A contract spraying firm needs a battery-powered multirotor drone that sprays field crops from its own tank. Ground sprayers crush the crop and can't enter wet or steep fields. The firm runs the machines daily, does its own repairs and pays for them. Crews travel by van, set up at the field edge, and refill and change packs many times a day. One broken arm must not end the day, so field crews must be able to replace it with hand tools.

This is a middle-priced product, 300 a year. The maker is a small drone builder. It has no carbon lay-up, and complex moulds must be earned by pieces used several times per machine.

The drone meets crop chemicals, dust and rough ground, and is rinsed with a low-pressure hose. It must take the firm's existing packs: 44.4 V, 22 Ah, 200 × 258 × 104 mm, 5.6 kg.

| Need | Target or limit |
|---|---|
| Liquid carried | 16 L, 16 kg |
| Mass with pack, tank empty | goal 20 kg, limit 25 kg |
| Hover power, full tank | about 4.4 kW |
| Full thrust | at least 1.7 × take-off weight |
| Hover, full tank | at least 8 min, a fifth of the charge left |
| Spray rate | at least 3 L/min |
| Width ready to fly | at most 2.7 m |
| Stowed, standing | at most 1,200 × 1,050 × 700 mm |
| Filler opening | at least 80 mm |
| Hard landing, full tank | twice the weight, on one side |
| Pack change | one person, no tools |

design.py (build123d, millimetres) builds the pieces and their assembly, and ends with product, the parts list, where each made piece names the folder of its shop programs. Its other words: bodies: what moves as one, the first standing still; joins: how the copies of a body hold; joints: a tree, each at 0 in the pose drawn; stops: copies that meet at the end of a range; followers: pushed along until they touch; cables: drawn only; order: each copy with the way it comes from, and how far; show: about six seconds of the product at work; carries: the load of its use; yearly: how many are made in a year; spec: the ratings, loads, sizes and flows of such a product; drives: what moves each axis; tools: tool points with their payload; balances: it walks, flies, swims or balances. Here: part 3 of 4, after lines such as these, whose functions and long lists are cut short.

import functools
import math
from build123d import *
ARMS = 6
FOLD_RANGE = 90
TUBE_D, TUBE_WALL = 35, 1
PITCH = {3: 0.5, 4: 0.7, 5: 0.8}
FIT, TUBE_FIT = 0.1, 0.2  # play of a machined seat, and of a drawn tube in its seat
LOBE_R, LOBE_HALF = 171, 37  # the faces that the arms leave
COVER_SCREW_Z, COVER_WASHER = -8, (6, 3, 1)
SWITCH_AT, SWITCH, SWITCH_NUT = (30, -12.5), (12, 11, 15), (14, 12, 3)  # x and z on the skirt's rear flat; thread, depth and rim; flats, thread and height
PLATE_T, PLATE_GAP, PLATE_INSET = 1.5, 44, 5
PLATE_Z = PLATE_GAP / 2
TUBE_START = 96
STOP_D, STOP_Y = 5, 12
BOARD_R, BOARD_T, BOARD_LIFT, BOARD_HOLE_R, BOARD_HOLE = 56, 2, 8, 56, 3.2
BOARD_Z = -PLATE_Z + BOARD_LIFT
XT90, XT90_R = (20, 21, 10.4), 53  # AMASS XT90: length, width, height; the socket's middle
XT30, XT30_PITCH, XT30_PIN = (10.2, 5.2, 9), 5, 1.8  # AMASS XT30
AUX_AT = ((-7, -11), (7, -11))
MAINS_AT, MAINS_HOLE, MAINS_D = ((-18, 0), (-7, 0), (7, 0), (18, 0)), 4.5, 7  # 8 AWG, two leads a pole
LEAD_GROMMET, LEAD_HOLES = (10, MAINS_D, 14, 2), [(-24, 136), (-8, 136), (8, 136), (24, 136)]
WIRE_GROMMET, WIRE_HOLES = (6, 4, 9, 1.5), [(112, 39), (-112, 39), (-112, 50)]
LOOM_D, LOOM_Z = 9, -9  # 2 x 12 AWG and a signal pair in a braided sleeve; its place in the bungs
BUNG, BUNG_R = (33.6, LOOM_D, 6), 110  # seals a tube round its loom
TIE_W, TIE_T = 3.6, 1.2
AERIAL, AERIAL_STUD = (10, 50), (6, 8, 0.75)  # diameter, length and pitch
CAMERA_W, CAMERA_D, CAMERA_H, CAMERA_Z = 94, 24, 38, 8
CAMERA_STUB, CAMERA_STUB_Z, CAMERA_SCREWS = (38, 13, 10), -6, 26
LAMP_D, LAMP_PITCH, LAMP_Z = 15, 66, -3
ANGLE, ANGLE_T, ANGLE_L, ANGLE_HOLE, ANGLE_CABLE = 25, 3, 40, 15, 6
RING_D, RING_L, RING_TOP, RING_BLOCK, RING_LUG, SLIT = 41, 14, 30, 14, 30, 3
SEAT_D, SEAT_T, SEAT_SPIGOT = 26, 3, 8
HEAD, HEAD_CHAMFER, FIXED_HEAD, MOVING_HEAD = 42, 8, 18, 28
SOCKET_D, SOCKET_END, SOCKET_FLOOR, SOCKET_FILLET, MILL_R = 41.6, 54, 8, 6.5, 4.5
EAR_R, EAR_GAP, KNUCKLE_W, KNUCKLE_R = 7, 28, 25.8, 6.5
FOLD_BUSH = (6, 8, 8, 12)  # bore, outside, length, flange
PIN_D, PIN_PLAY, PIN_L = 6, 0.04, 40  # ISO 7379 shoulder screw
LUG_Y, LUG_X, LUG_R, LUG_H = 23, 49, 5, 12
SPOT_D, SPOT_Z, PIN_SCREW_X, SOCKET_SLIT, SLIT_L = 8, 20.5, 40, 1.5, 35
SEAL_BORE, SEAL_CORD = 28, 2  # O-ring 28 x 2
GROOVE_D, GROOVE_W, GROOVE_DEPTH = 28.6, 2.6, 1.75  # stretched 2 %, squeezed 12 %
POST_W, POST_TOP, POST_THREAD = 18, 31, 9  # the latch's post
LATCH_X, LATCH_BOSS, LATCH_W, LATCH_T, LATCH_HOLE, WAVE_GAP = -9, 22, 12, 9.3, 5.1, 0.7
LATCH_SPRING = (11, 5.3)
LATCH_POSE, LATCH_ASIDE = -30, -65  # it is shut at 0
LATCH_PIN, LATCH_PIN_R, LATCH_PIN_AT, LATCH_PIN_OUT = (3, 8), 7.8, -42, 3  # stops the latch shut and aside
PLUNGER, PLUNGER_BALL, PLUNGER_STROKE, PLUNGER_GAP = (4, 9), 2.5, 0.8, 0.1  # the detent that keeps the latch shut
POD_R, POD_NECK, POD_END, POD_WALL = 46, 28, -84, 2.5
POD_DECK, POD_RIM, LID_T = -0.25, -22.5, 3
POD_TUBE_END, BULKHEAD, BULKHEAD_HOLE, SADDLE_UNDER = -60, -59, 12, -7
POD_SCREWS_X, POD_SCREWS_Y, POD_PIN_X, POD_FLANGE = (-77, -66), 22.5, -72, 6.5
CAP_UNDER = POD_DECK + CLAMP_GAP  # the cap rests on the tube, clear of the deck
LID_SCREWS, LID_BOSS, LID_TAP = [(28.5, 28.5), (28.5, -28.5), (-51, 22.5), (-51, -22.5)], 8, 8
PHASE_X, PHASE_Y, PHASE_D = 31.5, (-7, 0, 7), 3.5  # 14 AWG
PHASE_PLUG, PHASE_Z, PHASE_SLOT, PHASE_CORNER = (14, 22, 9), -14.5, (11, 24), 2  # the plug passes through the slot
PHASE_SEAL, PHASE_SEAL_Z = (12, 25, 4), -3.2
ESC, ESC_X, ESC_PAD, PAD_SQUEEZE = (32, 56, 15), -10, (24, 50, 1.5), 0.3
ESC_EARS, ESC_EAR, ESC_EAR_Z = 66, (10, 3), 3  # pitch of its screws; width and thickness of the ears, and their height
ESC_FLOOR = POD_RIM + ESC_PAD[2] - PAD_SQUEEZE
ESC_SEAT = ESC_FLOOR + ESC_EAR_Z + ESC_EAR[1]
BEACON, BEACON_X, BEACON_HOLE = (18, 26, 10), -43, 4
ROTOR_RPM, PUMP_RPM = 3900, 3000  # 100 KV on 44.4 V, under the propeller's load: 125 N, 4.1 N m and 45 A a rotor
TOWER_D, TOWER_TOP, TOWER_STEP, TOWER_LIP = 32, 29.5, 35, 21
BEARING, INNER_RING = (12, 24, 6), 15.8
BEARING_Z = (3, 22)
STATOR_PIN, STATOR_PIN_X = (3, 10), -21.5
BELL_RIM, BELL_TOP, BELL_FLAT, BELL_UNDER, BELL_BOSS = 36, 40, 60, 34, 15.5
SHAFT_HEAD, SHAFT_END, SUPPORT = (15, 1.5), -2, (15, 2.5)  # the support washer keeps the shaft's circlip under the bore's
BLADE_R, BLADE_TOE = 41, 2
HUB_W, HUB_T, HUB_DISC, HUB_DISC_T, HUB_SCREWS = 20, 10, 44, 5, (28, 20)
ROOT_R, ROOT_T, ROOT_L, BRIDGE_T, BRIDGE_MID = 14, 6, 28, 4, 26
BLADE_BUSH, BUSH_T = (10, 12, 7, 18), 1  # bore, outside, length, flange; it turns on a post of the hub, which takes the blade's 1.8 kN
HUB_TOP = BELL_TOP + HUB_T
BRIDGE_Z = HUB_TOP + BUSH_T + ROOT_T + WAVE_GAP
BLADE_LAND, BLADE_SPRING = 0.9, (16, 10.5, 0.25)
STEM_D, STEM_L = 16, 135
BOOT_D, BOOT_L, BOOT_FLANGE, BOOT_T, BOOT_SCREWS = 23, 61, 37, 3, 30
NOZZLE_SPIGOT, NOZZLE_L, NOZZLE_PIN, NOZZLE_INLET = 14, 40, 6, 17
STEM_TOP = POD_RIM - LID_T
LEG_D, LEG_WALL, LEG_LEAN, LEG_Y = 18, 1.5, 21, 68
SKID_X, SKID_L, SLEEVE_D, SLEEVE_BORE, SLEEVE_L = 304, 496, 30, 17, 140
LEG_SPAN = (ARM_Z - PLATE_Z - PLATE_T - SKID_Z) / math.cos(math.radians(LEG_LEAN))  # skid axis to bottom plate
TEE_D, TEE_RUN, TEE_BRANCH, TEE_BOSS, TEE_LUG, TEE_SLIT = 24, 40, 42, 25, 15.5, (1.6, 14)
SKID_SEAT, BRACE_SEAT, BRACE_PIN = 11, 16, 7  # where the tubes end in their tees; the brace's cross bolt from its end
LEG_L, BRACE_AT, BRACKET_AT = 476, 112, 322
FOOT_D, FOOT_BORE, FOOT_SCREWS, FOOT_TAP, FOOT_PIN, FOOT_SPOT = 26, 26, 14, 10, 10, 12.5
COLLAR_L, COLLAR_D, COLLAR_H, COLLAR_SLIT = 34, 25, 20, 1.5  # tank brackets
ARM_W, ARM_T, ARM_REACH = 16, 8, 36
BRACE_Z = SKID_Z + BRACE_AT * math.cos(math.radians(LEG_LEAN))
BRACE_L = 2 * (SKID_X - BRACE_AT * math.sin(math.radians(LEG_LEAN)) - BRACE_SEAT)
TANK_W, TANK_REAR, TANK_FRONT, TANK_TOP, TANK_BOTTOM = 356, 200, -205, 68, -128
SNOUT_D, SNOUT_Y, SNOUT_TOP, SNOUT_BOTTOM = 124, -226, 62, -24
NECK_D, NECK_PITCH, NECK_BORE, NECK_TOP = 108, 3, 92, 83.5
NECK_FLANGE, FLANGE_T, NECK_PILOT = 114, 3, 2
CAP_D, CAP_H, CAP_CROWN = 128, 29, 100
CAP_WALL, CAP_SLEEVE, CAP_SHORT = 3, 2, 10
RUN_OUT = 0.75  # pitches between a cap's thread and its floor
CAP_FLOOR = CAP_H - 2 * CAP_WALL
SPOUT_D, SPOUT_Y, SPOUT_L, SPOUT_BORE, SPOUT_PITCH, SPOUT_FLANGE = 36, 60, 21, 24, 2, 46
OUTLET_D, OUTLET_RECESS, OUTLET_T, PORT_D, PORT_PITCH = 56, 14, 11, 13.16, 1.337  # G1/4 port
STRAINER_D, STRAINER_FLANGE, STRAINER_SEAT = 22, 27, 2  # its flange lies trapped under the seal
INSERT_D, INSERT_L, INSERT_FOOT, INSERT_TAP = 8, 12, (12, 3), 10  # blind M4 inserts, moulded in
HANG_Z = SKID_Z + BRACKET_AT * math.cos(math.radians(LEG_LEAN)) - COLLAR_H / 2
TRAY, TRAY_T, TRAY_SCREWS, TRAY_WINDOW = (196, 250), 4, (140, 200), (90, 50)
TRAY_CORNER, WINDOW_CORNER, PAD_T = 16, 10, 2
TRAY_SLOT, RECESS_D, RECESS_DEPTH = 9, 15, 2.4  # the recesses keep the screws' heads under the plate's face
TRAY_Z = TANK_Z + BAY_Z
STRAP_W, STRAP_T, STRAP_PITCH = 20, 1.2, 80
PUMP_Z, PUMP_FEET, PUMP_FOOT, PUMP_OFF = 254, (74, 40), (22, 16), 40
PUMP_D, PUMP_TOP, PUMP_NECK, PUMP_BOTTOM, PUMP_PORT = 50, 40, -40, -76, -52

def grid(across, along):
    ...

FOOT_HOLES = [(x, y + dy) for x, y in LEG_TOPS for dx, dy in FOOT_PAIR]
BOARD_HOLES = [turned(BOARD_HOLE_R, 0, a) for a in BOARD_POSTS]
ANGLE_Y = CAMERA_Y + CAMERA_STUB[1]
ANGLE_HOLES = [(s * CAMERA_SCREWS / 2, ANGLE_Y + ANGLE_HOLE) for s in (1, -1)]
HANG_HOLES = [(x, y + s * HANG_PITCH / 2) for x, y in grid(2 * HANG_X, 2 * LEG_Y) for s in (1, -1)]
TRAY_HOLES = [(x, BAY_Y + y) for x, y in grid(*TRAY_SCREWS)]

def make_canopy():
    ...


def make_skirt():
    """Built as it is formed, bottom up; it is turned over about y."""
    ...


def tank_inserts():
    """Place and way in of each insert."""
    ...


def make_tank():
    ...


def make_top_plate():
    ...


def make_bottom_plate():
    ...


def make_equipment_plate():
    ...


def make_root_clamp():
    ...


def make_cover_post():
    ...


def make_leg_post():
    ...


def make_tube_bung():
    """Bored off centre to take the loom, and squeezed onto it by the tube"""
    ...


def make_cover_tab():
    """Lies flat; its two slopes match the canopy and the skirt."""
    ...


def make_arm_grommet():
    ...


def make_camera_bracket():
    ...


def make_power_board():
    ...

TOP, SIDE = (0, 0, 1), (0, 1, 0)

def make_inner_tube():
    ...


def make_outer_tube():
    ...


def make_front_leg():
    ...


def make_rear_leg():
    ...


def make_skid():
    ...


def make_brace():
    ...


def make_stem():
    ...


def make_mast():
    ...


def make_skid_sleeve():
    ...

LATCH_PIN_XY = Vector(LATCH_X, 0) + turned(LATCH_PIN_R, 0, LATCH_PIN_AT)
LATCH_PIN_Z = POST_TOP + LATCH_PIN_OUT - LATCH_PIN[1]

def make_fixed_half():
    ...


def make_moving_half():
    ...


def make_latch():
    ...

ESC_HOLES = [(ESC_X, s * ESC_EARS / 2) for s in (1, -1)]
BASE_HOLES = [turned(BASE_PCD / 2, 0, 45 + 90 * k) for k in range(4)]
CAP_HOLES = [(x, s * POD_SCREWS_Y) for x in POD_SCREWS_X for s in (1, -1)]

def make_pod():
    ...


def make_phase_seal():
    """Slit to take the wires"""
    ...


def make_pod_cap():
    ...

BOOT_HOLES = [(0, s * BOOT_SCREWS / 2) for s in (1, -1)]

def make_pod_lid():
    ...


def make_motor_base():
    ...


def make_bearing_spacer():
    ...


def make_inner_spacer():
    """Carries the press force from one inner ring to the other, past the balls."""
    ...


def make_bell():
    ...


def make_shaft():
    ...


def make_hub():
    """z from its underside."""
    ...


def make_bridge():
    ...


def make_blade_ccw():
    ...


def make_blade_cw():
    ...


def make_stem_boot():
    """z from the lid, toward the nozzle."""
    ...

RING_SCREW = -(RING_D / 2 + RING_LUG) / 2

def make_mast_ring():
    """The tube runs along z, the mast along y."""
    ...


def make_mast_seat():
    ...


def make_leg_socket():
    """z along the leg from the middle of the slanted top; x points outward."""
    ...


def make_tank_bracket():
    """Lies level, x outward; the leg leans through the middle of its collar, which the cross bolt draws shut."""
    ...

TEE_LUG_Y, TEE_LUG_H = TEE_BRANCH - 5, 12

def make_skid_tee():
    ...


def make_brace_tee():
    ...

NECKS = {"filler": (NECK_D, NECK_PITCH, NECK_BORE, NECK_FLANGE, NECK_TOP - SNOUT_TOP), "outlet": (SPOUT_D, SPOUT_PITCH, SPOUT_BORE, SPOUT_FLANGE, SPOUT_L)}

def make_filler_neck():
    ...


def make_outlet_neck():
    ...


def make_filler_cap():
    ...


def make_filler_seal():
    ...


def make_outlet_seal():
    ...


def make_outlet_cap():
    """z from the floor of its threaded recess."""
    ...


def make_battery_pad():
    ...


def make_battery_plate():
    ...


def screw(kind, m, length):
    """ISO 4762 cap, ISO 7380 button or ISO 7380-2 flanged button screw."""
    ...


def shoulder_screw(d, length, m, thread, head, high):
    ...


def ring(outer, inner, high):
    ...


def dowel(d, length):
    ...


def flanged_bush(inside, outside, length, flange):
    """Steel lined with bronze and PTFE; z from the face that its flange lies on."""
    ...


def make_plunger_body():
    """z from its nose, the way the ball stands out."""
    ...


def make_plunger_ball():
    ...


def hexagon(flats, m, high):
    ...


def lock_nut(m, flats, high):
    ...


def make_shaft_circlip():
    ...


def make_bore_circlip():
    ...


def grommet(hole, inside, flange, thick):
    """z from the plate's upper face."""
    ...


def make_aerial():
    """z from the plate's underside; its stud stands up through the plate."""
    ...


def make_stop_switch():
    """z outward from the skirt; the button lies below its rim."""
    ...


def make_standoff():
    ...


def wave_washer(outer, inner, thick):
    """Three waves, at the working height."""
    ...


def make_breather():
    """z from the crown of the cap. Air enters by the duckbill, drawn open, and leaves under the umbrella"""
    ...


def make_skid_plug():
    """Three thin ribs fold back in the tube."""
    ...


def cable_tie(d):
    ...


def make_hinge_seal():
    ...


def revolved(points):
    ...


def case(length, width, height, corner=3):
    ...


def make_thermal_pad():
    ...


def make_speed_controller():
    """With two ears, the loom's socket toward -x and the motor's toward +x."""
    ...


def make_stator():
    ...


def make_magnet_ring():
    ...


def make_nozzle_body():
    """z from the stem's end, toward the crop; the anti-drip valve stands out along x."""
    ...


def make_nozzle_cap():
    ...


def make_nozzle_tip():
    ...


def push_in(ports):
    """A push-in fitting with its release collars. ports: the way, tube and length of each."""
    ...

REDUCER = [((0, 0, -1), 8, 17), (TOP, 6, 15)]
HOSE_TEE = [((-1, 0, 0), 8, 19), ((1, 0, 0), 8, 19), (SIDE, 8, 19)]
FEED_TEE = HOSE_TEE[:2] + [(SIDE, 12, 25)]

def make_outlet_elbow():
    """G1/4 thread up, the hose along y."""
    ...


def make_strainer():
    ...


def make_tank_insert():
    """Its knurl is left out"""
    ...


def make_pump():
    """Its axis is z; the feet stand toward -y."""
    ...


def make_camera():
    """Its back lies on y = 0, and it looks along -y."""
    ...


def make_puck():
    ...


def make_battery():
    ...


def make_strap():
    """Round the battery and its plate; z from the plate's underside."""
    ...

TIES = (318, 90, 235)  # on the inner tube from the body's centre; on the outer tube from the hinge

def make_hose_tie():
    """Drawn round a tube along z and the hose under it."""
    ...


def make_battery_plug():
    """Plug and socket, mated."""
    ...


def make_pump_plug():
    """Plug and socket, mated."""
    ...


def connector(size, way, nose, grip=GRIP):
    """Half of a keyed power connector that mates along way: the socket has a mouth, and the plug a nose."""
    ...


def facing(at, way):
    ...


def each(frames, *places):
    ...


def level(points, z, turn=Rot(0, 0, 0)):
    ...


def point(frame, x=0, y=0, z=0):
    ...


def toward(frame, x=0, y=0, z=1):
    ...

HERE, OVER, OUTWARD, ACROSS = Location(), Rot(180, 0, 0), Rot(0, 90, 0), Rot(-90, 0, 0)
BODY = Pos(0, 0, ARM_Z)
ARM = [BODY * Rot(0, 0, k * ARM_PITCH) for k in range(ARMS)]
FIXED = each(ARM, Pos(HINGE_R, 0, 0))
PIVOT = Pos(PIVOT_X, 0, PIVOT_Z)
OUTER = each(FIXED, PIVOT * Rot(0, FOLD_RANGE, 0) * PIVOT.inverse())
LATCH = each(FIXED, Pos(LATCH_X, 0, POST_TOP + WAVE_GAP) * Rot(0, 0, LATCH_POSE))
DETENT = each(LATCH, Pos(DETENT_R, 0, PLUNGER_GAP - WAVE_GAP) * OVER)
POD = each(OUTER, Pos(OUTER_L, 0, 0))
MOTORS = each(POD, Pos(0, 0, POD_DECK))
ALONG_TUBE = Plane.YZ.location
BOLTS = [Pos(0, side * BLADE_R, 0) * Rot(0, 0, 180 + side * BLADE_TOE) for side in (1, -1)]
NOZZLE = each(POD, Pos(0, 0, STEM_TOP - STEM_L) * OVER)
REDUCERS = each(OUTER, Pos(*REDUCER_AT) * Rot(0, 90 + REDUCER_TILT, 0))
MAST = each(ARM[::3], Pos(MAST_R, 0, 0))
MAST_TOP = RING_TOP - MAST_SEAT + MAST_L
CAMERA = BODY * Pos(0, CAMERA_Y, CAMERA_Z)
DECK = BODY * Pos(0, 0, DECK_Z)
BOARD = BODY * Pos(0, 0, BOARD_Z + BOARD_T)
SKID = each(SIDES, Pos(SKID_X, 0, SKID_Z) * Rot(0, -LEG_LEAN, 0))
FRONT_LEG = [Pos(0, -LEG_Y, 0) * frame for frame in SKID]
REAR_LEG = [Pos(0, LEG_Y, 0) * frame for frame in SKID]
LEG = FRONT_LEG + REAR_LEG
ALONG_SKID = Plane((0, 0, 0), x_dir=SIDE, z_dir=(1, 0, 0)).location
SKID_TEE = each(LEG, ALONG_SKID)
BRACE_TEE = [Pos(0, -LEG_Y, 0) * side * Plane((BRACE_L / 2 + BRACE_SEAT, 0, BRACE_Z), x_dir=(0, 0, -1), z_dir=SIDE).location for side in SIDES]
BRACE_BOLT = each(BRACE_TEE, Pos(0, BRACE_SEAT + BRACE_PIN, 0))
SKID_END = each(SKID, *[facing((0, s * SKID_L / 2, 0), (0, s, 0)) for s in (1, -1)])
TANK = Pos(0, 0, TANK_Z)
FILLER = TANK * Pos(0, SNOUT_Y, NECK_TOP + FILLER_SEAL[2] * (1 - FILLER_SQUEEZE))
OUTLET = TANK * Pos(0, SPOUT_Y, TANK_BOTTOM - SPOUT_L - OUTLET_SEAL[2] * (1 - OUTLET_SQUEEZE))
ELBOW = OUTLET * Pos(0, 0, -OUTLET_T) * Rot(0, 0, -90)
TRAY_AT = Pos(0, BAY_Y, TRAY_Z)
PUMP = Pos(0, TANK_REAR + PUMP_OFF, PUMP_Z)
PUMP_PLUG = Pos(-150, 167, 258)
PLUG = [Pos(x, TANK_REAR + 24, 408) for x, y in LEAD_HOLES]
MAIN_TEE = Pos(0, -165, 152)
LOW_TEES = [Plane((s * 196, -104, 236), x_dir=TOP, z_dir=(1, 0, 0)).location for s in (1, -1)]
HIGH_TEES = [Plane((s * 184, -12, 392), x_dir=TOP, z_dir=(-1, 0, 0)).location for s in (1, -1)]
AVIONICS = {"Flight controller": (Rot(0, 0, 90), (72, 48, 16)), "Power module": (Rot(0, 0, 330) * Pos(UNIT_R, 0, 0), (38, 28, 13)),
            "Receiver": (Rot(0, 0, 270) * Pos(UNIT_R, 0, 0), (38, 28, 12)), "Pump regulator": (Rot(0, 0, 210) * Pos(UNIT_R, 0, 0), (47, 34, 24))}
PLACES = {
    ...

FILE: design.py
    "Board screw": each([BOARD], *level(BOARD_HOLES, 0)),
    "Arm socket": each(ARM, Pos(XT90_R, 0, BOARD_Z + BOARD_T)),
    "Arm plug": each(ARM, Pos(XT90_R + XT90[0], 0, BOARD_Z + BOARD_T)),
    "Auxiliary socket": each([BOARD], *level(AUX_AT, 0)),
    "Auxiliary plug": each([BOARD], *level(AUX_AT, XT30[2])),
    **{name: [DECK * place] for name, (place, size) in AVIONICS.items()},
    "Camera bracket": [BODY * Pos(0, ANGLE_Y, -PLATE_Z)],
    "Camera": [CAMERA],
    "Camera lamp": [CAMERA * Pos(s * LAMP_PITCH / 2, -CAMERA_D, LAMP_Z) * ACROSS for s in (1, -1)],
    "Camera lens": [CAMERA * Pos(0, -CAMERA_D, LAMP_Z) * ACROSS],
    "Camera screw": [BODY * Pos(s * CAMERA_SCREWS / 2, ANGLE_Y + ANGLE_T, CAMERA_STUB_Z) * ACROSS for s in (1, -1)],
    "Inner tube": each(ARM, Pos(TUBE_START, 0, 0)),
    "Inner bung": each(ARM, Pos(BUNG_R, 0, 0) * ALONG_TUBE),
    "Inner loom tie": each(ARM, Pos(BUNG_R - TIE_W, 0, LOOM_Z) * ALONG_TUBE),
    "Arm grommet": each(ARM, Pos(LOBE_R, 0, 0) * OUTWARD),
    "Mast ring": each(MAST, ALONG_TUBE),
    "Ring screw": each(MAST, Pos(0, RING_BLOCK / 2, RING_SCREW) * ACROSS),
    "Mast": each(MAST, Pos(0, 0, MAST_TOP) * OUTWARD),
    "Mast seat": each(MAST, Pos(0, 0, MAST_TOP)),
    "Antenna": each(MAST, Pos(0, 0, MAST_TOP + SEAT_T)),
    "Fixed half": FIXED,
    "Hinge seal": each(FIXED, Pos(SEAL_CORD / 2 - GROOVE_DEPTH, 0, 0) * OUTWARD),
    "Fixed clamp screw": each(FIXED, *level([(-LUG_X, LUG_Y), (-LUG_X, -LUG_Y)], LUG_H / 2)),
    "Fixed retaining screw": each(FIXED, Pos(-PIN_SCREW_X, 0, SPOT_Z)),
    "Fold pin": each(FIXED, PIVOT * Pos(0, HEAD / 2 - PIN_L, 0) * ACROSS),
    "Pin nut": each(FIXED, PIVOT * Pos(0, -HEAD / 2, 0) * ACROSS * OVER),
    "Latch pin": each(FIXED, Pos(LATCH_PIN_XY) * Pos(0, 0, LATCH_PIN_Z)),
    "Latch washer": each(FIXED, Pos(LATCH_X, 0, POST_TOP)),
    "Latch": LATCH,
    "Detent body": DETENT,
    "Detent ball": DETENT,
    "Latch screw": each(FIXED, Pos(LATCH_X, 0, POST_TOP)),
    "Inner hose tie": each(ARM, Pos(TIES[0], 0, 0) * ALONG_TUBE),
    "Moving half": OUTER,
    "Fold bush": each(OUTER, *[PIVOT * facing((0, s * KNUCKLE_W / 2, 0), (0, s, 0)) for s in (1, -1)]),
    "Moving clamp screw": each(OUTER, *level([(LUG_X, LUG_Y), (LUG_X, -LUG_Y)], LUG_H / 2)),
    "Moving retaining screw": each(OUTER, Pos(PIN_SCREW_X, 0, SPOT_Z)),
    "Outer tube": each(OUTER, Pos(SOCKET_FLOOR, 0, 0)),
    "Outer bung": each(POD, Pos(BULKHEAD - BUNG[2], 0, 0) * ALONG_TUBE),
    "Outer loom tie": each(POD, Pos(BULKHEAD + POD_WALL + 1, 0, LOOM_Z) * OUTWARD),  # meets the bulkhead before a pull reaches the plug
    "Outer hose tie": each(OUTER, *[Pos(x, 0, 0) * ALONG_TUBE for x in TIES[1:]]),
    "Pod": POD,
    "Pod cap": POD,
    "Pod clamp screw": each(POD, *level(CAP_HOLES, CAP_UNDER + POD_FLANGE)),
    "Pod retaining screw": each(POD, Pos(POD_PIN_X, 0, TUBE_D / 2 + POD_WALL + 1)),
    "Pod lid": each(POD, Pos(0, 0, STEM_TOP)),
    "Lid screw": each(POD, *level(LID_SCREWS, STEM_TOP, OVER)),
    "Thermal pad": each(POD, Pos(ESC_X, 0, POD_RIM)),
    "Speed controller": each(POD, Pos(ESC_X, 0, ESC_FLOOR)),
    "Controller screw": each(POD, *level(ESC_HOLES, ESC_SEAT - ESC_EAR[1], OVER)),
    "Loom plug": each(POD, Pos(ESC_X - (ESC[0] + XT90[0]) / 2, 0, LOOM_Z - XT90[2] / 2) * Rot(0, 0, 180)),
    "Motor plug": each(POD, Pos(ESC_X + (ESC[0] + PHASE_PLUG[0]) / 2, 0, PHASE_Z - PHASE_PLUG[2] / 2)),
    "Phase seal": each(POD, Pos(PHASE_X, 0, PHASE_SEAL_Z)),
    "Navigation lamp": each(POD, Pos(BEACON_X, 0, STEM_TOP) * OVER),
    "Motor base": MOTORS,
    "Motor screw": each(MOTORS, *level(BASE_HOLES, -POD_WALL, OVER)),
    "Stator pin": each(MOTORS, Pos(STATOR_PIN_X, 0, 0)),
    "Stator": MOTORS,
    "Bearing outer ring": each(MOTORS, *[Pos(0, 0, z) for z in BEARING_Z]),
    "Bearing inner ring": each(MOTORS, *[Pos(0, 0, z) for z in BEARING_Z]),
    "Bearing spacer": each(MOTORS, Pos(0, 0, BEARING_Z[0] + BEARING[2])),
    "Inner spacer": each(MOTORS, Pos(0, 0, BEARING_Z[0] + BEARING[2])),
    "Bore circlip": each(MOTORS, Pos(0, 0, BEARING_Z[0]) * OVER),
    "Support washer": each(MOTORS, Pos(0, 0, BEARING_Z[0]) * OVER),
    "Shaft circlip": each(MOTORS, Pos(0, 0, BEARING_Z[0] - SUPPORT[1]) * OVER),
    "Shaft": MOTORS,
    "Bell": MOTORS,
    "Magnet ring": MOTORS,
    "Hub": each(MOTORS, Pos(0, 0, BELL_TOP)),
    "Hub screw": each(MOTORS, *level(grid(*HUB_SCREWS), BELL_TOP + HUB_DISC_T)),
    "Blade bush": each(MOTORS, *[bolt * Pos(0, 0, HUB_TOP + BUSH_T) * OVER for bolt in BOLTS]),
    "Blade ccw": each(MOTORS[0::2], *[bolt * Pos(0, 0, HUB_TOP + BUSH_T + ROOT_T / 2) for bolt in BOLTS]),
    "Blade cw": each(MOTORS[1::2], *[bolt * Pos(0, 0, HUB_TOP + BUSH_T + ROOT_T / 2) for bolt in BOLTS]),
    "Blade spring washer": each(MOTORS, *[bolt * Pos(0, 0, BRIDGE_Z) * OVER for bolt in BOLTS]),
    "Bridge": each(MOTORS, Pos(0, 0, BRIDGE_Z)),
    "Bridge screw": each(MOTORS, Pos(0, 0, BRIDGE_Z + BRIDGE_T)),
    "Blade bolt": each(MOTORS, *[bolt * Pos(0, 0, BRIDGE_Z + BRIDGE_T) for bolt in BOLTS]),
    "Stem boot": each(POD, Pos(0, 0, STEM_TOP) * OVER),
    "Boot screw": each(POD, *level(BOOT_HOLES, STEM_TOP - BOOT_T, OVER)),
    "Stem": each(POD, Pos(0, 0, STEM_TOP) * OUTWARD * Rot(180, 0, 0)),
    "Nozzle body": NOZZLE,
    "Nozzle cap": NOZZLE,
    "Nozzle tip": NOZZLE,
    "Nozzle screw": each(NOZZLE, Pos(0, STEM_D / 2, -NOZZLE_PIN) * ACROSS),
    "Hose reducer": REDUCERS,
    "Leg socket": each(LEG, Pos(0, 0, LEG_SPAN)),
    "Leg screw": each([BODY], *level(FOOT_HOLES, PLATE_Z + PLATE_T)),
    "Front leg": each(FRONT_LEG, Pos(0, 0, SKID_SEAT) * Rot(0, -90, 0)),
    "Rear leg": each(REAR_LEG, Pos(0, 0, SKID_SEAT) * Rot(0, -90, 0)),
    "Tank bracket": each(LEG, Pos(0, 0, BRACKET_AT) * Rot(0, LEG_LEAN, 0)),
    "Cross bolt": each(LEG, Pos(0, FOOT_SPOT, SKID_SEAT + LEG_L - FOOT_PIN) * ACROSS, Pos(0, COLLAR_D / 2, BRACKET_AT) * ACROSS),
    "Skid tee": SKID_TEE,
    "Brace tee": BRACE_TEE,
    "Tee bolt": each(SKID_TEE + BRACE_TEE + BRACE_BOLT, Pos(0, 0, TEE_BOSS / 2)),
    "Tee clamp screw": each(SKID_TEE + BRACE_TEE, Pos(-TEE_LUG, TEE_LUG_Y, TEE_LUG_H / 2)),
    "Tee nut": each(SKID_TEE + BRACE_TEE, Pos(0, 0, -TEE_BOSS / 2) * OVER, Pos(-TEE_LUG, TEE_LUG_Y, -TEE_LUG_H / 2) * OVER) + each(BRACE_BOLT, Pos(0, 0, -TEE_BOSS / 2) * OVER),
    "Brace": [Pos(-BRACE_L / 2, -LEG_Y, BRACE_Z)],
    "Skid": each(SKID, ALONG_SKID * Pos(-SKID_L / 2, 0, 0)),
    "Skid sleeve": each(SKID_END, OUTWARD),
    "Skid plug": SKID_END,
    "Tank": [TANK],
    "Tank insert": [TANK * facing(at, -Vector(way)) for at, way in tank_inserts()],
    "Tank screw": level(HANG_HOLES, HANG_Z + ARM_T),
    "Filler neck": [TANK * Pos(0, SNOUT_Y, SNOUT_TOP)],
    "Outlet neck": [TANK * Pos(0, SPOUT_Y, TANK_BOTTOM) * OVER],
    "Filler cap": [FILLER * Pos(0, 0, -CAP_FLOOR)],
    "Filler seal": [FILLER * OVER],
    "Breather": [FILLER * Pos(0, 0, CAP_H + 1 - CAP_FLOOR)],
    "Outlet cap": [OUTLET],
    "Outlet seal": [OUTLET],
    "Strainer": [OUTLET * Pos(0, 0, -STRAINER_SEAT)],
    "Outlet elbow": [ELBOW],
    "Battery plate": [TRAY_AT],
    "Battery plate screw": level(TRAY_HOLES, TRAY_Z + TRAY_T - RECESS_DEPTH),
    "Battery pad": [TRAY_AT * Pos(0, 0, TRAY_T)],
    "Battery": [TRAY_AT * Pos(0, 0, TRAY_T + PAD_T)],
    "Battery strap": [TRAY_AT * Pos(0, s * STRAP_PITCH / 2, 0) for s in (1, -1)],
    "Red plug": PLUG[:2],
    "Black plug": PLUG[2:],
    "Pump": [PUMP],
    "Pump rotor": [PUMP * Pos(0, 0, PUMP_NECK + 4.1)],
    "Pump union": [PUMP * facing((s * 28, 0, PUMP_PORT), (s, 0, 0)) for s in (1, -1)],
    "Pump plug": [PUMP_PLUG],
    "Pump screw": [Pos(x, TANK_REAR + PUMP_FOOT[1], PUMP_Z + z) * ACROSS for x, z in grid(*PUMP_FEET)],
    "Hose tee": LOW_TEES + HIGH_TEES,
    "Feed tee": [MAIN_TEE],
}


def copies(name, piece):
    return [place * piece for place in PLACES[name]]


if __name__ == "__main__":
    assembly = Compound(children=[
        *copies("Canopy", make_canopy()),  # Canopy
        *copies("Skirt", make_skirt()),  # Skirt
        *copies("Cover tab", make_cover_tab()),  # Cover tab
        *copies("Cover post", make_cover_post()),  # Cover post
        *copies("Leg post", make_leg_post()),  # Leg post
        *copies("Post screw", screw("ISO7380", 3, 8)),  # Post screw
        *copies("Cover screw", screw("ISO7380", 3, 10)),  # Cover screw
        *copies("Cover washer", ring(*COVER_WASHER)),  # Cover washer
        *copies("Stop switch", make_stop_switch()),  # Stop switch
        *copies("Switch nut", hexagon(*SWITCH_NUT)),  # Switch nut
        *copies("Top plate", make_top_plate()),  # Top plate
        *copies("Bottom plate", make_bottom_plate()),  # Bottom plate
        *copies("Root clamp", make_root_clamp()),  # Root clamp
        *copies("Root bolt", screw("ISO4762", 3, 55)),  # Root bolt
        *copies("Root nut", lock_nut(3, 5.5, 4)),  # Root nut
        *copies("Root retaining screw", screw("ISO7380", 3, 10)),  # Root retaining screw
        *copies("Depth stop", ring(STOP_D, 3, PLATE_GAP)),  # Depth stop
        *copies("Stop screw", screw("ISO7380", 3, 8)),  # Stop screw
        *copies("Equipment plate", make_equipment_plate()),  # Equipment plate
        *copies("Equipment screw", screw("ISO7380", 3, 10)),  # Equipment screw
        *copies("Lead grommet", grommet(*LEAD_GROMMET)),  # Lead grommet
        *copies("Lead tie", cable_tie(MAINS_D)),  # Lead tie
        *copies("Wire grommet", grommet(*WIRE_GROMMET)),  # Wire grommet
        *copies("Aerial", make_aerial()),  # Aerial
        *copies("Aerial nut", hexagon(10, AERIAL_STUD[0], 3)),  # Aerial nut
        *copies("Board standoff", make_standoff()),  # Board standoff
        *copies("Standoff screw", screw("ISO7380", 3, 5)),  # Standoff screw
        *copies("Power board", make_power_board()),  # Power board
        *copies("Board screw", screw("ISO7380", 3, 5)),  # Board screw
        *copies("Arm socket", connector(XT90, (1, 0, 0), False)),  # Arm socket
        *copies("Arm plug", connector(XT90, (1, 0, 0), True)),  # Arm plug
        *copies("Auxiliary socket", connector(XT30, TOP, False)),  # Auxiliary socket
        *copies("Auxiliary plug", connector(XT30, TOP, True)),  # Auxiliary plug
        *copies("Flight controller", case(*AVIONICS["Flight controller"][1])),  # Flight controller
        *copies("Power module", case(*AVIONICS["Power module"][1])),  # Power module
        *copies("Receiver", case(*AVIONICS["Receiver"][1])),  # Receiver
        *copies("Pump regulator", case(*AVIONICS["Pump regulator"][1])),  # Pump regulator
        *copies("Camera bracket", make_camera_bracket()),  # Camera bracket
        *copies("Camera", make_camera()),  # Camera
        *copies("Camera lamp", revolved([(0, -1), (4, -0.7), (LAMP_D / 2, 0.3), (LAMP_D / 2, 2), (0, 2)])),  # Camera lamp
        *copies("Camera lens", revolved([(0, 0.4), (4, 0.8), (4.5, -0.6), (LAMP_D / 2, -0.6), (LAMP_D / 2, 2), (0, 2)])),  # Camera lens
        *copies("Camera screw", screw("ISO4762", 3, 10)),  # Camera screw
        *copies("Inner tube", make_inner_tube()),  # Inner tube
        *copies("Inner bung", make_tube_bung()),  # Inner bung
        *copies("Inner loom tie", cable_tie(LOOM_D)),  # Inner loom tie
        *copies("Arm grommet", make_arm_grommet()),  # Arm grommet
        *copies("Mast ring", make_mast_ring()),  # Mast ring
        *copies("Ring screw", screw("ISO4762", 3, 14)),  # Ring screw
        *copies("Mast", make_mast()),  # Mast
        *copies("Mast seat", make_mast_seat()),  # Mast seat
        *copies("Antenna", make_puck()),  # Antenna
        *copies("Fixed half", make_fixed_half()),  # Fixed half
        *copies("Hinge seal", make_hinge_seal()),  # Hinge seal
        *copies("Fixed clamp screw", screw("ISO4762", 3, 12)),  # Fixed clamp screw
        *copies("Fixed retaining screw", screw("ISO7380", 3, 5)),  # Fixed retaining screw
        *copies("Fold pin", shoulder_screw(PIN_D - PIN_PLAY, PIN_L, 5, 9.5, 10, 4.5)),  # Fold pin
        *copies("Pin nut", lock_nut(5, 8, 6.2)),  # Pin nut
        *copies("Latch pin", dowel(*LATCH_PIN)),  # Latch pin
        *copies("Latch washer", ring(*LATCH_SPRING, WAVE_GAP)),  # Latch washer

        *copies("Latch", make_latch()),  # Latch
        *copies("Detent body", make_plunger_body()),  # Detent body
        *copies("Detent ball", make_plunger_ball()),  # Detent ball
        *copies("Latch screw", shoulder_screw(5, 10, 4, 8, 9, 4)),  # Latch screw
        *copies("Inner hose tie", make_hose_tie()),  # Inner hose tie
        *copies("Moving half", make_moving_half()),  # Moving half
        *copies("Fold bush", flanged_bush(*FOLD_BUSH)),  # Fold bush
        *copies("Moving clamp screw", screw("ISO4762", 3, 12)),  # Moving clamp screw
        *copies("Moving retaining screw", screw("ISO7380", 3, 5)),  # Moving retaining screw
        *copies("Outer tube", make_outer_tube()),  # Outer tube
        *copies("Outer bung", make_tube_bung()),  # Outer bung
        *copies("Outer loom tie", cable_tie(LOOM_D)),  # Outer loom tie
        *copies("Outer hose tie", make_hose_tie()),  # Outer hose tie
        *copies("Pod", make_pod()),  # Pod
        *copies("Pod cap", make_pod_cap()),  # Pod cap
        *copies("Pod clamp screw", screw("ISO4762", 3, 14)),  # Pod clamp screw
        *copies("Pod retaining screw", screw("ISO7380", 3, 6)),  # Pod retaining screw
        *copies("Pod lid", make_pod_lid()),  # Pod lid
        *copies("Lid screw", screw("ISO7380", 3, 8)),  # Lid screw
        *copies("Thermal pad", make_thermal_pad()),  # Thermal pad
        *copies("Speed controller", make_speed_controller()),  # Speed controller
        *copies("Controller screw", screw("ISO7380", 3, 10)),  # Controller screw
        *copies("Loom plug", connector(XT90, (1, 0, 0), True)),  # Loom plug
        *copies("Motor plug", connector(PHASE_PLUG, (1, 0, 0), True)),  # Motor plug
        *copies("Phase seal", make_phase_seal()),  # Phase seal
        *copies("Navigation lamp", case(*BEACON, 4)),  # Navigation lamp
        *copies("Motor base", make_motor_base()),  # Motor base
        *copies("Motor screw", screw("ISO4762", 3, 6)),  # Motor screw
        *copies("Stator pin", dowel(*STATOR_PIN)),  # Stator pin
        *copies("Stator", make_stator()),  # Stator
        *copies("Bearing outer ring", ring(BEARING[1], INNER_RING + FIT, BEARING[2])),  # Bearing outer ring
        *copies("Bearing inner ring", ring(INNER_RING, BEARING[0], BEARING[2])),  # Bearing inner ring
        *copies("Bearing spacer", make_bearing_spacer()),  # Bearing spacer
        *copies("Inner spacer", make_inner_spacer()),  # Inner spacer
        *copies("Bore circlip", make_bore_circlip()),  # Bore circlip
        *copies("Shaft circlip", make_shaft_circlip()),  # Shaft circlip
        *copies("Support washer", ring(SUPPORT[0], BEARING[0] + FIT, SUPPORT[1])),  # Support washer
        *copies("Shaft", make_shaft()),  # Shaft
        *copies("Bell", make_bell()),  # Bell
        *copies("Magnet ring", make_magnet_ring()),  # Magnet ring
        *copies("Hub", make_hub()),  # Hub
        *copies("Hub screw", screw("ISO4762", 3, 10)),  # Hub screw
        *copies("Blade bush", flanged_bush(*BLADE_BUSH)),  # Blade bush
        *copies("Blade ccw", make_blade_ccw()),  # Blade ccw
        *copies("Blade cw", make_blade_cw()),  # Blade cw
        *copies("Blade spring washer", wave_washer(*BLADE_SPRING)),  # Blade spring washer
        *copies("Bridge", make_bridge()),  # Bridge
        *copies("Bridge screw", screw("ISO7380", 4, 10)),  # Bridge screw
        *copies("Blade bolt", screw("ISO4762", 5, 20)),  # Blade bolt
        *copies("Stem boot", make_stem_boot()),  # Stem boot
        *copies("Boot screw", screw("ISO4762", 3, 6)),  # Boot screw
        *copies("Stem", make_stem()),  # Stem
        *copies("Nozzle body", make_nozzle_body()),  # Nozzle body
        *copies("Nozzle cap", make_nozzle_cap()),  # Nozzle cap
        *copies("Nozzle tip", make_nozzle_tip()),  # Nozzle tip
        *copies("Nozzle screw", screw("ISO7380", 3, 8)),  # Nozzle screw
        *copies("Hose reducer", push_in(REDUCER)),  # Hose reducer
        *copies("Leg socket", make_leg_socket()),  # Leg socket
        *copies("Leg screw", screw("ISO4762", 4, 55)),  # Leg screw
        *copies("Front leg", make_front_leg()),  # Front leg
        *copies("Rear leg", make_rear_leg()),  # Rear leg
        *copies("Tank bracket", make_tank_bracket()),  # Tank bracket
        *copies("Cross bolt", screw("ISO4762", 3, 25)),  # Cross bolt
        *copies("Skid tee", make_skid_tee()),  # Skid tee
        *copies("Brace tee", make_brace_tee()),  # Brace tee
        *copies("Tee bolt", screw("ISO4762", 3, 30)),  # Tee bolt
        *copies("Tee clamp screw", screw("ISO4762", 3, 18)),  # Tee clamp screw
        *copies("Tee nut", lock_nut(3, 5.5, 4)),  # Tee nut
        *copies("Brace", make_brace()),  # Brace
        *copies("Skid", make_skid()),  # Skid
        *copies("Skid sleeve", make_skid_sleeve()),  # Skid sleeve
        *copies("Skid plug", make_skid_plug()),  # Skid plug
        *copies("Tank", make_tank()),  # Tank
        *copies("Tank insert", make_tank_insert()),  # Tank insert
        *copies("Tank screw", screw("ISO7380-2", 4, 16)),  # Tank screw
        *copies("Filler neck", make_filler_neck()),  # Filler neck
        *copies("Outlet neck", make_outlet_neck()),  # Outlet neck
        *copies("Filler cap", make_filler_cap()),  # Filler cap
        *copies("Filler seal", make_filler_seal()),  # Filler seal
        *copies("Breather", make_breather()),  # Breather
        *copies("Outlet cap", make_outlet_cap()),  # Outlet cap
        *copies("Outlet seal", make_outlet_seal()),  # Outlet seal
        *copies("Strainer", make_strainer()),  # Strainer
        *copies("Outlet elbow", make_outlet_elbow()),  # Outlet elbow
        *copies("Battery plate", make_battery_plate()),  # Battery plate
        *copies("Battery plate screw", screw("ISO7380-2", 4, 10)),  # Battery plate screw
        *copies("Battery pad", make_battery_pad()),  # Battery pad
        *copies("Battery", make_battery()),  # Battery
        *copies("Battery strap", make_strap()),  # Battery strap
        *copies("Red plug", make_battery_plug()),  # Red plug
        *copies("Black plug", make_battery_plug()),  # Black plug
        *copies("Pump", make_pump()),  # Pump
        *copies("Pump rotor", revolved([(0, 0), (15, 0), (15, PUMP_TOP - PUMP_NECK - 10.2), (0, PUMP_TOP - PUMP_NECK - 10.2)])),  # Pump rotor
        *copies("Pump union", revolved([(7.5, 0), (11.5, 0), (11.5, 14), (9.5, 19), (6.1, 19), (6.1, 8), (7.5, 8)])),  # Pump union
        *copies("Pump plug", make_pump_plug()),  # Pump plug
        *copies("Pump screw", screw("ISO7380-2", 4, 25)),  # Pump screw
        *copies("Hose tee", push_in(HOSE_TEE)),  # Hose tee
        *copies("Feed tee", push_in(FEED_TEE)),  # Feed tee
    ])


# ---------------------------------------------------------------- the product

ALLOY, STRONG, CAST = "aluminium 6061-T6", "aluminium 7075-T6", "aluminium A380"
NYLON = "PA6-GF30"
LAMINATE = "phenolic laminate"
RED, BLACK, BLUE, YELLOW, BLADES = "#e0262a plastic", "#1b1b1e plastic", "#5b6fd0 plastic", "#e6b422 plastic", "#232528 plastic"
FITTING, WHITE = "#2c3a78 plastic", "#eef0f2 plastic"
ANODISED, CARBON, COATED, RUBBER = "black anodised", "#2a2a2e anodised", "#1b1b1e paint", "black rubber"
MOTOR = "frameless outrunner motor 8120, 100 KV, 48 V 68 A, 3 N m rated, 6.5 N m peak"
CAMERA_UNIT = "pilot camera with two LED lamps, 12 V 4 W"
NOZZLE_UNIT = "flat-fan spray nozzle 110-015 with anti-drip valve and strainer, 6 mm push-in"
PUMP_UNIT = "diaphragm pump with motor 12 V 60 W, 4 L/min, 3.5 bar"
REDUCER_UNIT, TEE_UNIT, ELBOW_UNIT = "push-in reducer 8 to 6 mm tube, 10 bar", "push-in tee 8 mm tube, 10 bar", "push-in elbow G1/4 with O-ring, 12 mm tube, 10 bar"
FEED_UNIT = "push-in reducing tee 8-12-8 mm tube, 10 bar"
TIE = "cable tie 3.6 x 200, nylon, 180 N"
PLUNGER_UNIT = "ball plunger M4 x 9, slot, steel, 4 to 9 N, with locking patch"
SWITCH_UNIT = "sealed short push button M12 x 1 with lamp and nut, momentary, 5 V"
BUSH, POWER_PLUG = "mild steel strip with sintered bronze and PTFE lining", "cable plug AMASS XT90H-M, 90 A"


def made(folder, material, finish, **more):
    return {"folder": folder, "material": material, "finish": finish, **more}


def standard(name):
    return {"bought": name, "finish": "stainless steel"}


def bought(name, finish, grams, **more):
    return {"bought": name, "finish": finish, "grams": grams, **more}


def thread(male, d, start, end, pitch=None):
    return {"male": male, "d": d, "pitch": pitch or PITCH[d], "from": [0, 0, start], "to": [0, 0, end]}


def flanged(length, grams):
    return bought(f"flanged button head screw M4 x {length}, ISO 7380-2, stainless A2", "stainless steel", grams, material="stainless steel 304", threads=[thread(True, 4, 0, -length)])


def neck_thread(d, pitch, inside, flange, high):
    return thread(True, d, high, FLANGE_T + 1.5 * pitch, pitch)


PIECES = {
    "Canopy": made("canopy", "ABS", RED),
    "Skirt": made("skirt", "ABS", RED),
    "Cover tab": made("cover_tab", "ABS", BLACK),
    "Cover post": made("cover_post", ALLOY, ANODISED),
    "Leg post": made("leg_post", ALLOY, ANODISED),
    "Post screw": standard("ISO7380 M3x8"),
    "Cover screw": standard("ISO7380 M3x10"),
    "Cover washer": bought("sealing washer 3 x 6 x 1, EPDM", RUBBER, 0.03, material="rubber EPDM"),
    "Stop switch": bought(SWITCH_UNIT, YELLOW, 6, threads=[thread(True, SWITCH[0], -SWITCH[1], 0, 1)]),
    "Switch nut": bought(SWITCH_UNIT, "stainless steel", 1.3, material="stainless steel 304", threads=[thread(False, SWITCH_NUT[1], 0, SWITCH_NUT[2], 1)]),
    "Top plate": made("top_plate", STRONG, CARBON),
    "Bottom plate": made("bottom_plate", STRONG, CARBON),
    "Root clamp": made("root_clamp", CAST, COATED),
    "Root bolt": standard("ISO4762 M3x55"),
    "Root nut": standard("ISO10511 M3"),
    "Root retaining screw": standard("ISO7380 M3x10"),
    "Depth stop": bought("aluminium round standoff M3 x 44, tapped, outside 5", ANODISED, 1.6, material="aluminium", threads=[thread(False, 3, 0, 12), thread(False, 3, PLATE_GAP, PLATE_GAP - 12)]),
    "Stop screw": standard("ISO7380 M3x8"),
    "Equipment plate": made("equipment_plate", LAMINATE, BLACK),
    "Equipment screw": standard("ISO7380 M3x10"),
    "Lead grommet": bought("rubber grommet for a 10 mm hole, 10 x 7, 1.5 mm panel", RUBBER, 0.68, material="rubber", flexible=True),
    "Lead tie": bought(TIE, BLACK, 0.3, material="pa66", flexible=True),
    "Wire grommet": bought("rubber grommet for a 6 mm hole, 6 x 4, 1.5 mm panel", RUBBER, 0.23, material="rubber", flexible=True),
    "Aerial": bought("sealed stub aerial 2.4 GHz, 50 mm, M6 x 0.75 stud, with coaxial lead", BLACK, 7, threads=[thread(True, AERIAL_STUD[0], AERIAL_STUD[1], 0, AERIAL_STUD[2])]),
    "Aerial nut": standard("ISO4035 M6x0.75"),
    "Board standoff": bought("hexagon standoff M3 x 8, female-female, 5.5 across flats, brass", "brass", 1.41, material="brass", threads=[thread(False, 3, 0, 4), thread(False, 3, BOARD_LIFT, 4)]),
    "Standoff screw": standard("ISO7380 M3x5"),
    "Power board": made("power_board", "FR4", "black plastic"),
    "Board screw": standard("ISO7380 M3x5"),
    "Arm socket": bought("board socket AMASS XT90PW-F, 90 A", YELLOW, 8, material="PA6"),
    "Arm plug": bought(POWER_PLUG, YELLOW, 7, material="PA6"),
    "Auxiliary socket": bought("board socket AMASS XT30UPB-F, 15 A", YELLOW, 1, material="PA6"),
    "Auxiliary plug": bought("cable plug AMASS XT30U-M, 15 A", YELLOW, 1, material="PA6"),
    "Flight controller": bought("flight controller with gyros, accelerometers and barometer, 5 V 3 W", ANODISED, 87),
    "Power module": bought("power module 12-60 V to 5 V 3 A and 12 V 2 A, fused, with voltage sensing", BLACK, 40),
    "Receiver": bought("radio receiver and video link 2.4 GHz, 5 V 2 W", BLACK, 20),
    "Pump regulator": bought("pump regulator 15-60 V to 12 V 6 A, pulse input", ANODISED, 72),
    "Camera bracket": made("camera_bracket", ALLOY, ANODISED),
    "Camera": bought(CAMERA_UNIT, BLACK, 60, threads=[{"male": False, "d": 3, "pitch": PITCH[3], "from": [x, CAMERA_STUB[1], CAMERA_STUB_Z - CAMERA_Z], "to": [x, CAMERA_STUB[1] - 8, CAMERA_STUB_Z - CAMERA_Z]} for x, y in ANGLE_HOLES]),
    "Camera lamp": bought(CAMERA_UNIT, "#f2f0c4 plastic", 1),
    "Camera lens": bought(CAMERA_UNIT, "#08080c plastic", 1),
    "Camera screw": standard("ISO4762 M3x10"),
    "Inner tube": made("inner_tube", ALLOY, CARBON),
    "Inner bung": made("tube_bung", "rubber EPDM", RUBBER),
    "Inner loom tie": bought(TIE, BLACK, 0.3, material="pa66", flexible=True),
    "Arm grommet": made("arm_grommet", "rubber EPDM", RUBBER),
    "Mast ring": made("mast_ring", ALLOY, ANODISED),
    "Ring screw": standard("ISO4762 M3x14"),
    "Mast": made("mast", ALLOY, CARBON),
    "Mast seat": made("mast_seat", ALLOY, ANODISED),
    "Antenna": bought("satellite receiver and compass puck 70 mm, 5 V 0.5 W", "white plastic", 45),
    "Fixed half": made("fixed_half", STRONG, ANODISED),
    "Hinge seal": {"bought": "ORING 28x2", "finish": "#c8502d rubber"},
    "Fixed clamp screw": standard("ISO4762 M3x12"),
    "Fixed retaining screw": standard("ISO7380 M3x5"),
    "Fold pin": bought("shoulder screw 6 x 40, M5, ISO 7379, 12.9, zinc flake", "zinc steel", 12.5, material="alloy steel 12.9", threads=[thread(True, 5, 0, -9.5)]),
    "Pin nut": standard("ISO7040 M5"),
    "Latch pin": standard("ISO2338 3x8"),
    "Latch washer": bought("wave spring washer 11 x 5.3 x 0.3, 1.4 free, 100 N", "bright steel", 0.17, material="spring steel", flexible=True),
    "Latch": made("latch", STRONG, ANODISED),
    "Detent body": bought(PLUNGER_UNIT, "blackened steel", 0.67, material="mild steel", threads=[thread(True, PLUNGER[0], -PLUNGER[1], 0)]),
    "Detent ball": bought(PLUNGER_UNIT, "hardened steel", 0.064, material="hardened steel"),
    "Latch screw": bought("shoulder screw 5 x 10, M4, 12.9, with locking patch", "blackened steel", 4, material="alloy steel 12.9", threads=[thread(True, 4, 0, -8)]),
    "Inner hose tie": bought(TIE, BLACK, 1, material="pa66", flexible=True),
    "Moving half": made("moving_half", STRONG, ANODISED),
    "Fold bush": bought("flanged composite bush 6 x 8 x 8, flange 12", "tin-plated steel", 1.79, material=BUSH),
    "Moving clamp screw": standard("ISO4762 M3x12"),
    "Moving retaining screw": standard("ISO7380 M3x5"),
    "Outer tube": made("outer_tube", ALLOY, CARBON),
    "Outer bung": made("tube_bung", "rubber EPDM", RUBBER),
    "Outer loom tie": bought(TIE, BLACK, 0.3, material="pa66", flexible=True),
    "Outer hose tie": bought(TIE, BLACK, 1, material="pa66", flexible=True),
    "Pod": made("pod", CAST, COATED),
    "Pod cap": made("pod_cap", CAST, COATED),
    "Pod clamp screw": standard("ISO4762 M3x14"),
    "Pod retaining screw": standard("ISO7380 M3x6"),
    "Pod lid": made("pod_lid", "aluminium 5052-H32", ANODISED),
    "Lid screw": standard("ISO7380 M3x8"),
    "Thermal pad": bought("thermal pad 50 x 24 x 1.5, adhesive on one face, 3 W/m K", "#8d97a3 rubber", 4, material="silicone"),
    "Speed controller": bought("potted field-oriented speed controller 80 A, 12S", BLACK, 90),
    "Controller screw": standard("ISO7380 M3x10"),
    "Loom plug": bought(POWER_PLUG, YELLOW, 7, material="PA6"),
    "Motor plug": bought("keyed three-pole cable plug, 4 mm contacts, 80 A", YELLOW, 6, material="PA6"),
    "Phase seal": made("phase_seal", "rubber EPDM", RUBBER),
    "Navigation lamp": bought("navigation LED lamp 5 V 1 W", "#dcdfe3 plastic", 5),
    "Motor base": made("motor_base", ALLOY, ANODISED),
    "Motor screw": standard("ISO4762 M3x6"),
    "Stator pin": standard("ISO2338 3x10"),
    "Stator": bought(MOTOR, "copper", 340, material="copper on silicon steel"),
    "Bearing outer ring": {"bought": "BEARING 6901"},
    "Bearing inner ring": {"bought": "BEARING 6901"},
    "Bearing spacer": made("bearing_spacer", ALLOY, "aluminium"),
    "Inner spacer": made("inner_spacer", ALLOY, "aluminium"),
    "Bore circlip": bought("bore circlip DIN 472 24 x 1.2, groove 25.2 x 1.3", "blackened steel", 1.381, material="spring steel", flexible=True),
    "Shaft circlip": bought("shaft circlip DIN 471 12 x 1, groove 11.5 x 1.1", "blackened steel", 0.496, material="spring steel", flexible=True),
    "Support washer": bought("support washer 12 x 15 x 2.5, hardened", "steel", 1.2, material="spring steel"),
    "Shaft": made("shaft", "stainless steel 303", "stainless steel"),
    "Bell": made("bell", STRONG, ANODISED),
    "Magnet ring": bought(MOTOR, "#1b1b1e paint", 165, material="steel and NdFeB"),
    "Hub": made("hub", ALLOY, ANODISED),
    "Hub screw": standard("ISO4762 M3x10"),
    "Blade bush": bought("flanged composite bush 10 x 12 x 7, flange 18", "tin-plated steel", 2.9, material=BUSH),
    "Blade ccw": made("blade_ccw", NYLON, BLADES),
    "Blade cw": made("blade_cw", NYLON, BLADES),
    "Blade spring washer": bought("wave spring washer 16 x 10.5 x 0.25, 1.6 free, 60 N", "bright steel", 0.22, material="spring steel", flexible=True),
    "Bridge": made("bridge", STRONG, ANODISED),
    "Bridge screw": {"bought": "ISO7380 M4x10", "finish": "blackened steel"},
    "Blade bolt": {"bought": "ISO4762 M5x20", "finish": "blackened steel"},  # 12.9, tightened to 5 N m
    "Stem boot": made("stem_boot", NYLON, BLACK),
    "Boot screw": standard("ISO4762 M3x6"),
    "Stem": made("stem", ALLOY, CARBON),
    "Nozzle body": bought(NOZZLE_UNIT, BLACK, 28, material="acetal (POM)", threads=[{"male": False, "d": 3, "pitch": PITCH[3], "from": [0, NOZZLE_SPIGOT / 2 - TUBE_FIT, -NOZZLE_PIN], "to": [0, -2, -NOZZLE_PIN]}]),
    "Nozzle cap": bought(NOZZLE_UNIT, "#17a070 plastic", 7, material="acetal (POM)"),
    "Nozzle tip": bought(NOZZLE_UNIT, "#e8863a plastic", 1.5, material="acetal (POM)"),
    "Nozzle screw": standard("ISO7380 M3x8"),
    "Hose reducer": bought(REDUCER_UNIT, FITTING, 5, material="pbt"),
    "Leg socket": made("leg_socket", ALLOY, ANODISED),
    "Leg screw": standard("ISO4762 M4x55"),
    "Front leg": made("front_leg", ALLOY, CARBON),
    "Rear leg": made("rear_leg", ALLOY, CARBON),
    "Tank bracket": made("tank_bracket", ALLOY, ANODISED),
    "Cross bolt": standard("ISO4762 M3x25"),
    "Skid tee": made("skid_tee", NYLON, BLACK),
    "Brace tee": made("brace_tee", "PA12", BLACK),
    "Tee bolt": standard("ISO4762 M3x30"),
    "Tee clamp screw": standard("ISO4762 M3x18"),
    "Tee nut": standard("ISO10511 M3"),
    "Brace": made("brace", ALLOY, CARBON),
    "Skid": made("skid", ALLOY, CARBON),
    "Skid sleeve": made("skid_sleeve", "foam", "#343438 rubber"),
    "Skid plug": bought("ribbed end plug for tube dia. 18 x 1.5", BLACK, 1, material="polyethylene", flexible=True),
    "Tank": made("tank", "HDPE", WHITE),
    "Tank insert": bought("blind flanged insert M4 x 12 for rotational moulding, knurled", "stainless steel", 4.4, material="stainless steel 304", threads=[thread(False, 4, 0, -INSERT_TAP)]),
    "Tank screw": flanged(16, 2.1),
    "Filler neck": made("filler_neck", "HDPE", WHITE, threads=[neck_thread(*NECKS["filler"])]),
    "Outlet neck": made("outlet_neck", "HDPE", WHITE, threads=[neck_thread(*NECKS["outlet"])]),
    "Filler cap": made("filler_cap", "PP", "#efe14e plastic", threads=[thread(False, NECK_D, CAP_SHORT, CAP_FLOOR - RUN_OUT * NECK_PITCH, NECK_PITCH)]),
    "Filler seal": made("filler_seal", "foam", "white rubber"),
    "Breather": bought("breather and pressure relief valve, duckbill in and umbrella out, bore 4, 10 mbar each way", "#efe14e rubber", 0.3, material="silicone"),
    "Outlet cap": made("outlet_cap", "acetal (POM)", BLACK, threads=[thread(False, SPOUT_D, OUTLET_RECESS, RUN_OUT * SPOUT_PITCH, SPOUT_PITCH)]),
    "Outlet seal": made("outlet_seal", "silicone", "white rubber"),
    "Strainer": bought("tank strainer 22 x 36 with a flange of 27, 50 mesh", BLUE, 3, material="PP"),
    "Outlet elbow": bought(ELBOW_UNIT, BLACK, 24, material="pbt", threads=[thread(True, PORT_D, 0, 7, PORT_PITCH)]),
    "Battery plate": made("battery_plate", LAMINATE, BLACK),
    "Battery plate screw": flanged(10, 1.6),
    "Battery pad": made("battery_pad", "rubber EPDM", RUBBER),
    "Battery": bought("lithium polymer battery 12S 44.4 V 22 Ah 25 C with a 300 A fuse, protection and thermistor, in a zipped case", "#1c1d21 rubber", 5600),
    "Battery strap": bought("hook-and-loop battery strap 20 x 700", "#17171a rubber", 14, material="fabric", flexible=True),
    "Red plug": bought("single-pole plug and socket AS150 with anti-spark resistor, 150 A, red", "#d8343c plastic", 18),
    "Black plug": bought("single-pole plug and socket AS150, 150 A, black", BLACK, 18),
    "Pump": bought(PUMP_UNIT, BLACK, 330),
    "Pump rotor": bought(PUMP_UNIT, "steel", 130),
    "Pump union": bought(PUMP_UNIT, "#3f9be0 plastic", 4),
    "Pump plug": bought("cable plug and socket AMASS XT30U, 15 A", YELLOW, 2, material="PA6"),
    "Pump screw": flanged(25, 2.8),
    "Hose tee": bought(TEE_UNIT, FITTING, 9, material="pbt"),
    "Feed tee": bought(FEED_UNIT, FITTING, 13, material="pbt"),
}


def named(piece, k=None):
    """The copies of a piece, or those on arm k."""
    if piece == "Blade":
        piece, k, share = ("Blade ccw", "Blade cw")[k % 2], k // 2, 2
    else:
        share = len(PLACES[piece]) // ARMS
    numbers = range(len(PLACES[piece])) if k is None else range(k * share, (k + 1) * share)
    return [f"{piece}-{n + 1}" for n in numbers]


def one(piece, k=0, n=0):
    return named(piece, k)[n]


def place(copy):
    piece, number = copy.rsplit("-", 1)
    return PLACES[piece][int(number) - 1]


ON_OUTER = ["Moving half", "Fold bush", "Moving clamp screw", "Moving retaining screw", "Outer tube", "Outer bung", "Outer loom tie", "Outer hose tie", "Pod", "Pod cap",
            "Pod clamp screw", "Pod retaining screw", "Pod lid", "Lid screw", "Thermal pad", "Speed controller", "Controller screw", "Loom plug", "Motor plug", "Phase seal", "Navigation lamp",
            "Motor base", "Motor screw", "Stator pin", "Stator", "Bearing outer ring", "Bearing spacer", "Bore circlip", "Stem boot", "Boot screw", "Stem", "Nozzle body", "Nozzle cap", "Nozzle tip",
            "Nozzle screw", "Hose reducer"]
ON_ROTOR = ["Bell", "Shaft", "Support washer", "Shaft circlip", "Bearing inner ring", "Inner spacer", "Magnet ring", "Hub", "Hub screw", "Blade spring washer", "Bridge", "Bridge screw", "Blade bolt"]
SPREAD = 90 + BLADE_TOE
# Screws without a lock nut or a locking patch are set with thread locker
bodies = {"frame": ["Bottom plate-1"], "pump rotor": ["Pump rotor-1"], "filler cap": ["Filler cap-1", "Filler seal-1", "Breather-1"]}
joins, joints, stops, followers, drives = [], [], [], [], []
for k in range(ARMS):
    n = k + 1
    bodies[f"outer arm {n}"] = [copy for piece in ON_OUTER for copy in named(piece, k)]
    bodies[f"latch {n}"] = [one("Latch", k), one("Detent body", k)]
    bodies[f"detent {n}"] = named("Detent ball", k)
    bodies[f"rotor {n}"] = [copy for piece in ON_ROTOR for copy in named(piece, k)]
    aside, raised = {f"latch {n}": LATCH_ASIDE - LATCH_POSE}, {f"fold {n}": FOLD_RANGE}
    swing = [LATCH_ASIDE - LATCH_POSE, -LATCH_POSE]
    joints += [
        # The latch swings between the ends of its slot; shut on the raised arm, its ball sits in the dimple of the outer catch
        {"name": f"latch {n}", "type": "hinge", "on": "frame", "moves": f"latch {n}", "at": point(LATCH[k], z=LATCH_T / 2), "axis": [0, 0, 1], "range": swing,
         "holds_by": [one("Latch washer", k), one("Latch", k)]},
        {"name": f"detent {n}", "type": "slide", "on": f"latch {n}", "moves": f"detent {n}", "at": point(DETENT[k]), "axis": [0, 0, 1], "range": [0, PLUNGER_STROKE]},
        # The latch holds the raised arm. Unlatched, the arm is lowered by hand; if it is let fall, the heel stops it and the tubes spring
        {"name": f"fold {n}", "type": "hinge", "on": "frame", "moves": f"outer arm {n}", "at": point(FIXED[k] * PIVOT), "axis": toward(FIXED[k], 0, -1, 0), "range": [0, FOLD_RANGE],
         "after": aside, "holds_by": [one("Moving half", k), one("Latch", k)]},
        {"name": f"rotor {n}", "type": "hinge", "on": f"outer arm {n}", "moves": f"rotor {n}", "at": point(MOTORS[k], z=TOWER_TOP / 2), "axis": toward(POD[k]), "after": {**aside, **raised}},
    ]
    followers.append({"joint": f"detent {n}", "between": [one("Detent ball", k), one("Moving half", k)], "toward": -1})
    stops += [{"joint": f"latch {n}", "at": end, "between": [one("Latch", k), one("Latch pin", k)]} for end in swing]
    stops += [{"joint": f"fold {n}", "at": end, "between": [one("Moving half", k), one("Fixed half", k)]} for end in (0, FOLD_RANGE)]
    drives.append({"joint": f"rotor {n}", "by": [one("Stator", k), one("Magnet ring", k)], "rated": 3, "peak": 6.5, "speed": 6 * ROTOR_RPM})
    for blade, bush, side, letter, washer in zip(named("Blade", k), named("Blade bush", k), (-1, 1), "ab", named("Blade spring washer", k)):
        name = f"blade {n}{letter}"
        bodies[name] = [blade, bush]
        joins.append([bush, blade, "press"])
        joints.append({"name": name, "type": "hinge", "on": f"rotor {n}", "moves": name, "at": point(place(blade)), "axis": toward(POD[k], z=side), "range": [0, 2 * SPREAD],
                       "after": {**aside, **raised}, "holds_by": [washer, blade]})
        stops += [{"joint": name, "at": end, "between": [blade, one("Hub", k)]} for end in (0, 2 * SPREAD)]
    joins += [[one(a, k), one(b, k), how] for a, b, how in (
        ("Inner tube", "Fixed half", "clamp"), ("Outer tube", "Moving half", "clamp"), ("Outer tube", "Pod", "clamp"), ("Outer tube", "Pod cap", "clamp"), ("Arm grommet", "Inner tube", "press"),
        ("Hinge seal", "Fixed half", "press"), ("Bore circlip", "Motor base", "snap"), ("Shaft circlip", "Shaft", "snap"),
        ("Stator", "Motor base", "glue"), ("Magnet ring", "Bell", "glue"), ("Shaft", "Bell", "press"), ("Thermal pad", "Pod lid", "glue"),
        ("Inner bung", "Inner tube", "glue"), ("Outer bung", "Outer tube", "glue"), ("Phase seal", "Pod", "press"), ("Latch pin", "Fixed half", "press"), ("Stator pin", "Motor base", "press"),
        ("Navigation lamp", "Pod lid", "glue"), ("Stem", "Stem boot", "glue"), ("Inner hose tie", "Inner tube", "tie"))]
    # plugs are held by their sprung contacts
    joins += [[f"Arm socket-{n}", "Power board-1", "solder"], [f"Arm plug-{n}", f"Arm socket-{n}", "press"], *[[one(plug, k), one("Speed controller", k), "press"] for plug in ("Loom plug", "Motor plug")]]
    # the seats of bearings, bushes and pins are H7, the shaft is k5; they are drawn at their nominal size
    joins += [[copy, one(other, k), how] for piece, other, how in (("Root clamp", "Inner tube", "clamp"), ("Outer hose tie", "Outer tube", "tie"), ("Bearing outer ring", "Motor base", "press"),
                                                                  ("Bearing inner ring", "Shaft", "press"), ("Fold bush", "Moving half", "press")) for copy in named(piece, k)]
joints += [
    {"name": "pump", "type": "hinge", "on": "frame", "moves": "pump rotor", "at": point(PUMP), "axis": [0, 0, 1]},
    {"name": "filler cap", "type": "screw", "on": "frame", "moves": "filler cap", "at": point(FILLER), "axis": [0, 0, 1], "pitch": NECK_PITCH, "range": [0, 2160], "comes_out": True},
]
drives.append({"joint": "pump", "by": ["Pump-1", "Pump rotor-1"], "rated": 0.15, "peak": 0.4, "speed": 6 * PUMP_RPM})
# Antennas and avionics stick on adhesive foam pads, and the battery straps close by hook and loop
joins += [[a, b, how] for first, second, how in (("Mast", "Mast ring", "glue"), ("Mast seat", "Mast", "glue"), ("Antenna", "Mast seat", "glue"), ("Auxiliary plug", "Auxiliary socket", "press"))
          for a, b in zip(named(first), named(second))]
joins += [[copy, other, how] for piece, other, how in (("Cover tab", "Canopy-1", "glue"), ("Battery pad", "Battery plate-1", "glue"), ("Lead grommet", "Bottom plate-1", "snap"),
                                                       ("Wire grommet", "Bottom plate-1", "snap"), ("Auxiliary socket", "Power board-1", "solder"),
                                                       ("Battery strap", "Battery-1", "tie"), *[(unit, "Equipment plate-1", "glue") for unit in AVIONICS])
          for copy in named(piece)]
joins += [[f"{piece}-{n + 1}", f"Skid-{n // 2 + 1}", "press"] for piece in ("Skid sleeve", "Skid plug") for n in range(4)]
joins += [[tee, tube, "clamp"] for tee, tube in zip(named("Skid tee") + named("Brace tee"), named("Front leg") + named("Rear leg") + 2 * named("Brace"))]
# each leg is bonded in its socket with epoxy, and gripped by its slit bracket
joins += [[copy, leg, how] for piece, how in (("Leg socket", "glue"), ("Tank bracket", "clamp")) for copy, leg in zip(named(piece), named("Front leg") + named("Rear leg"))]
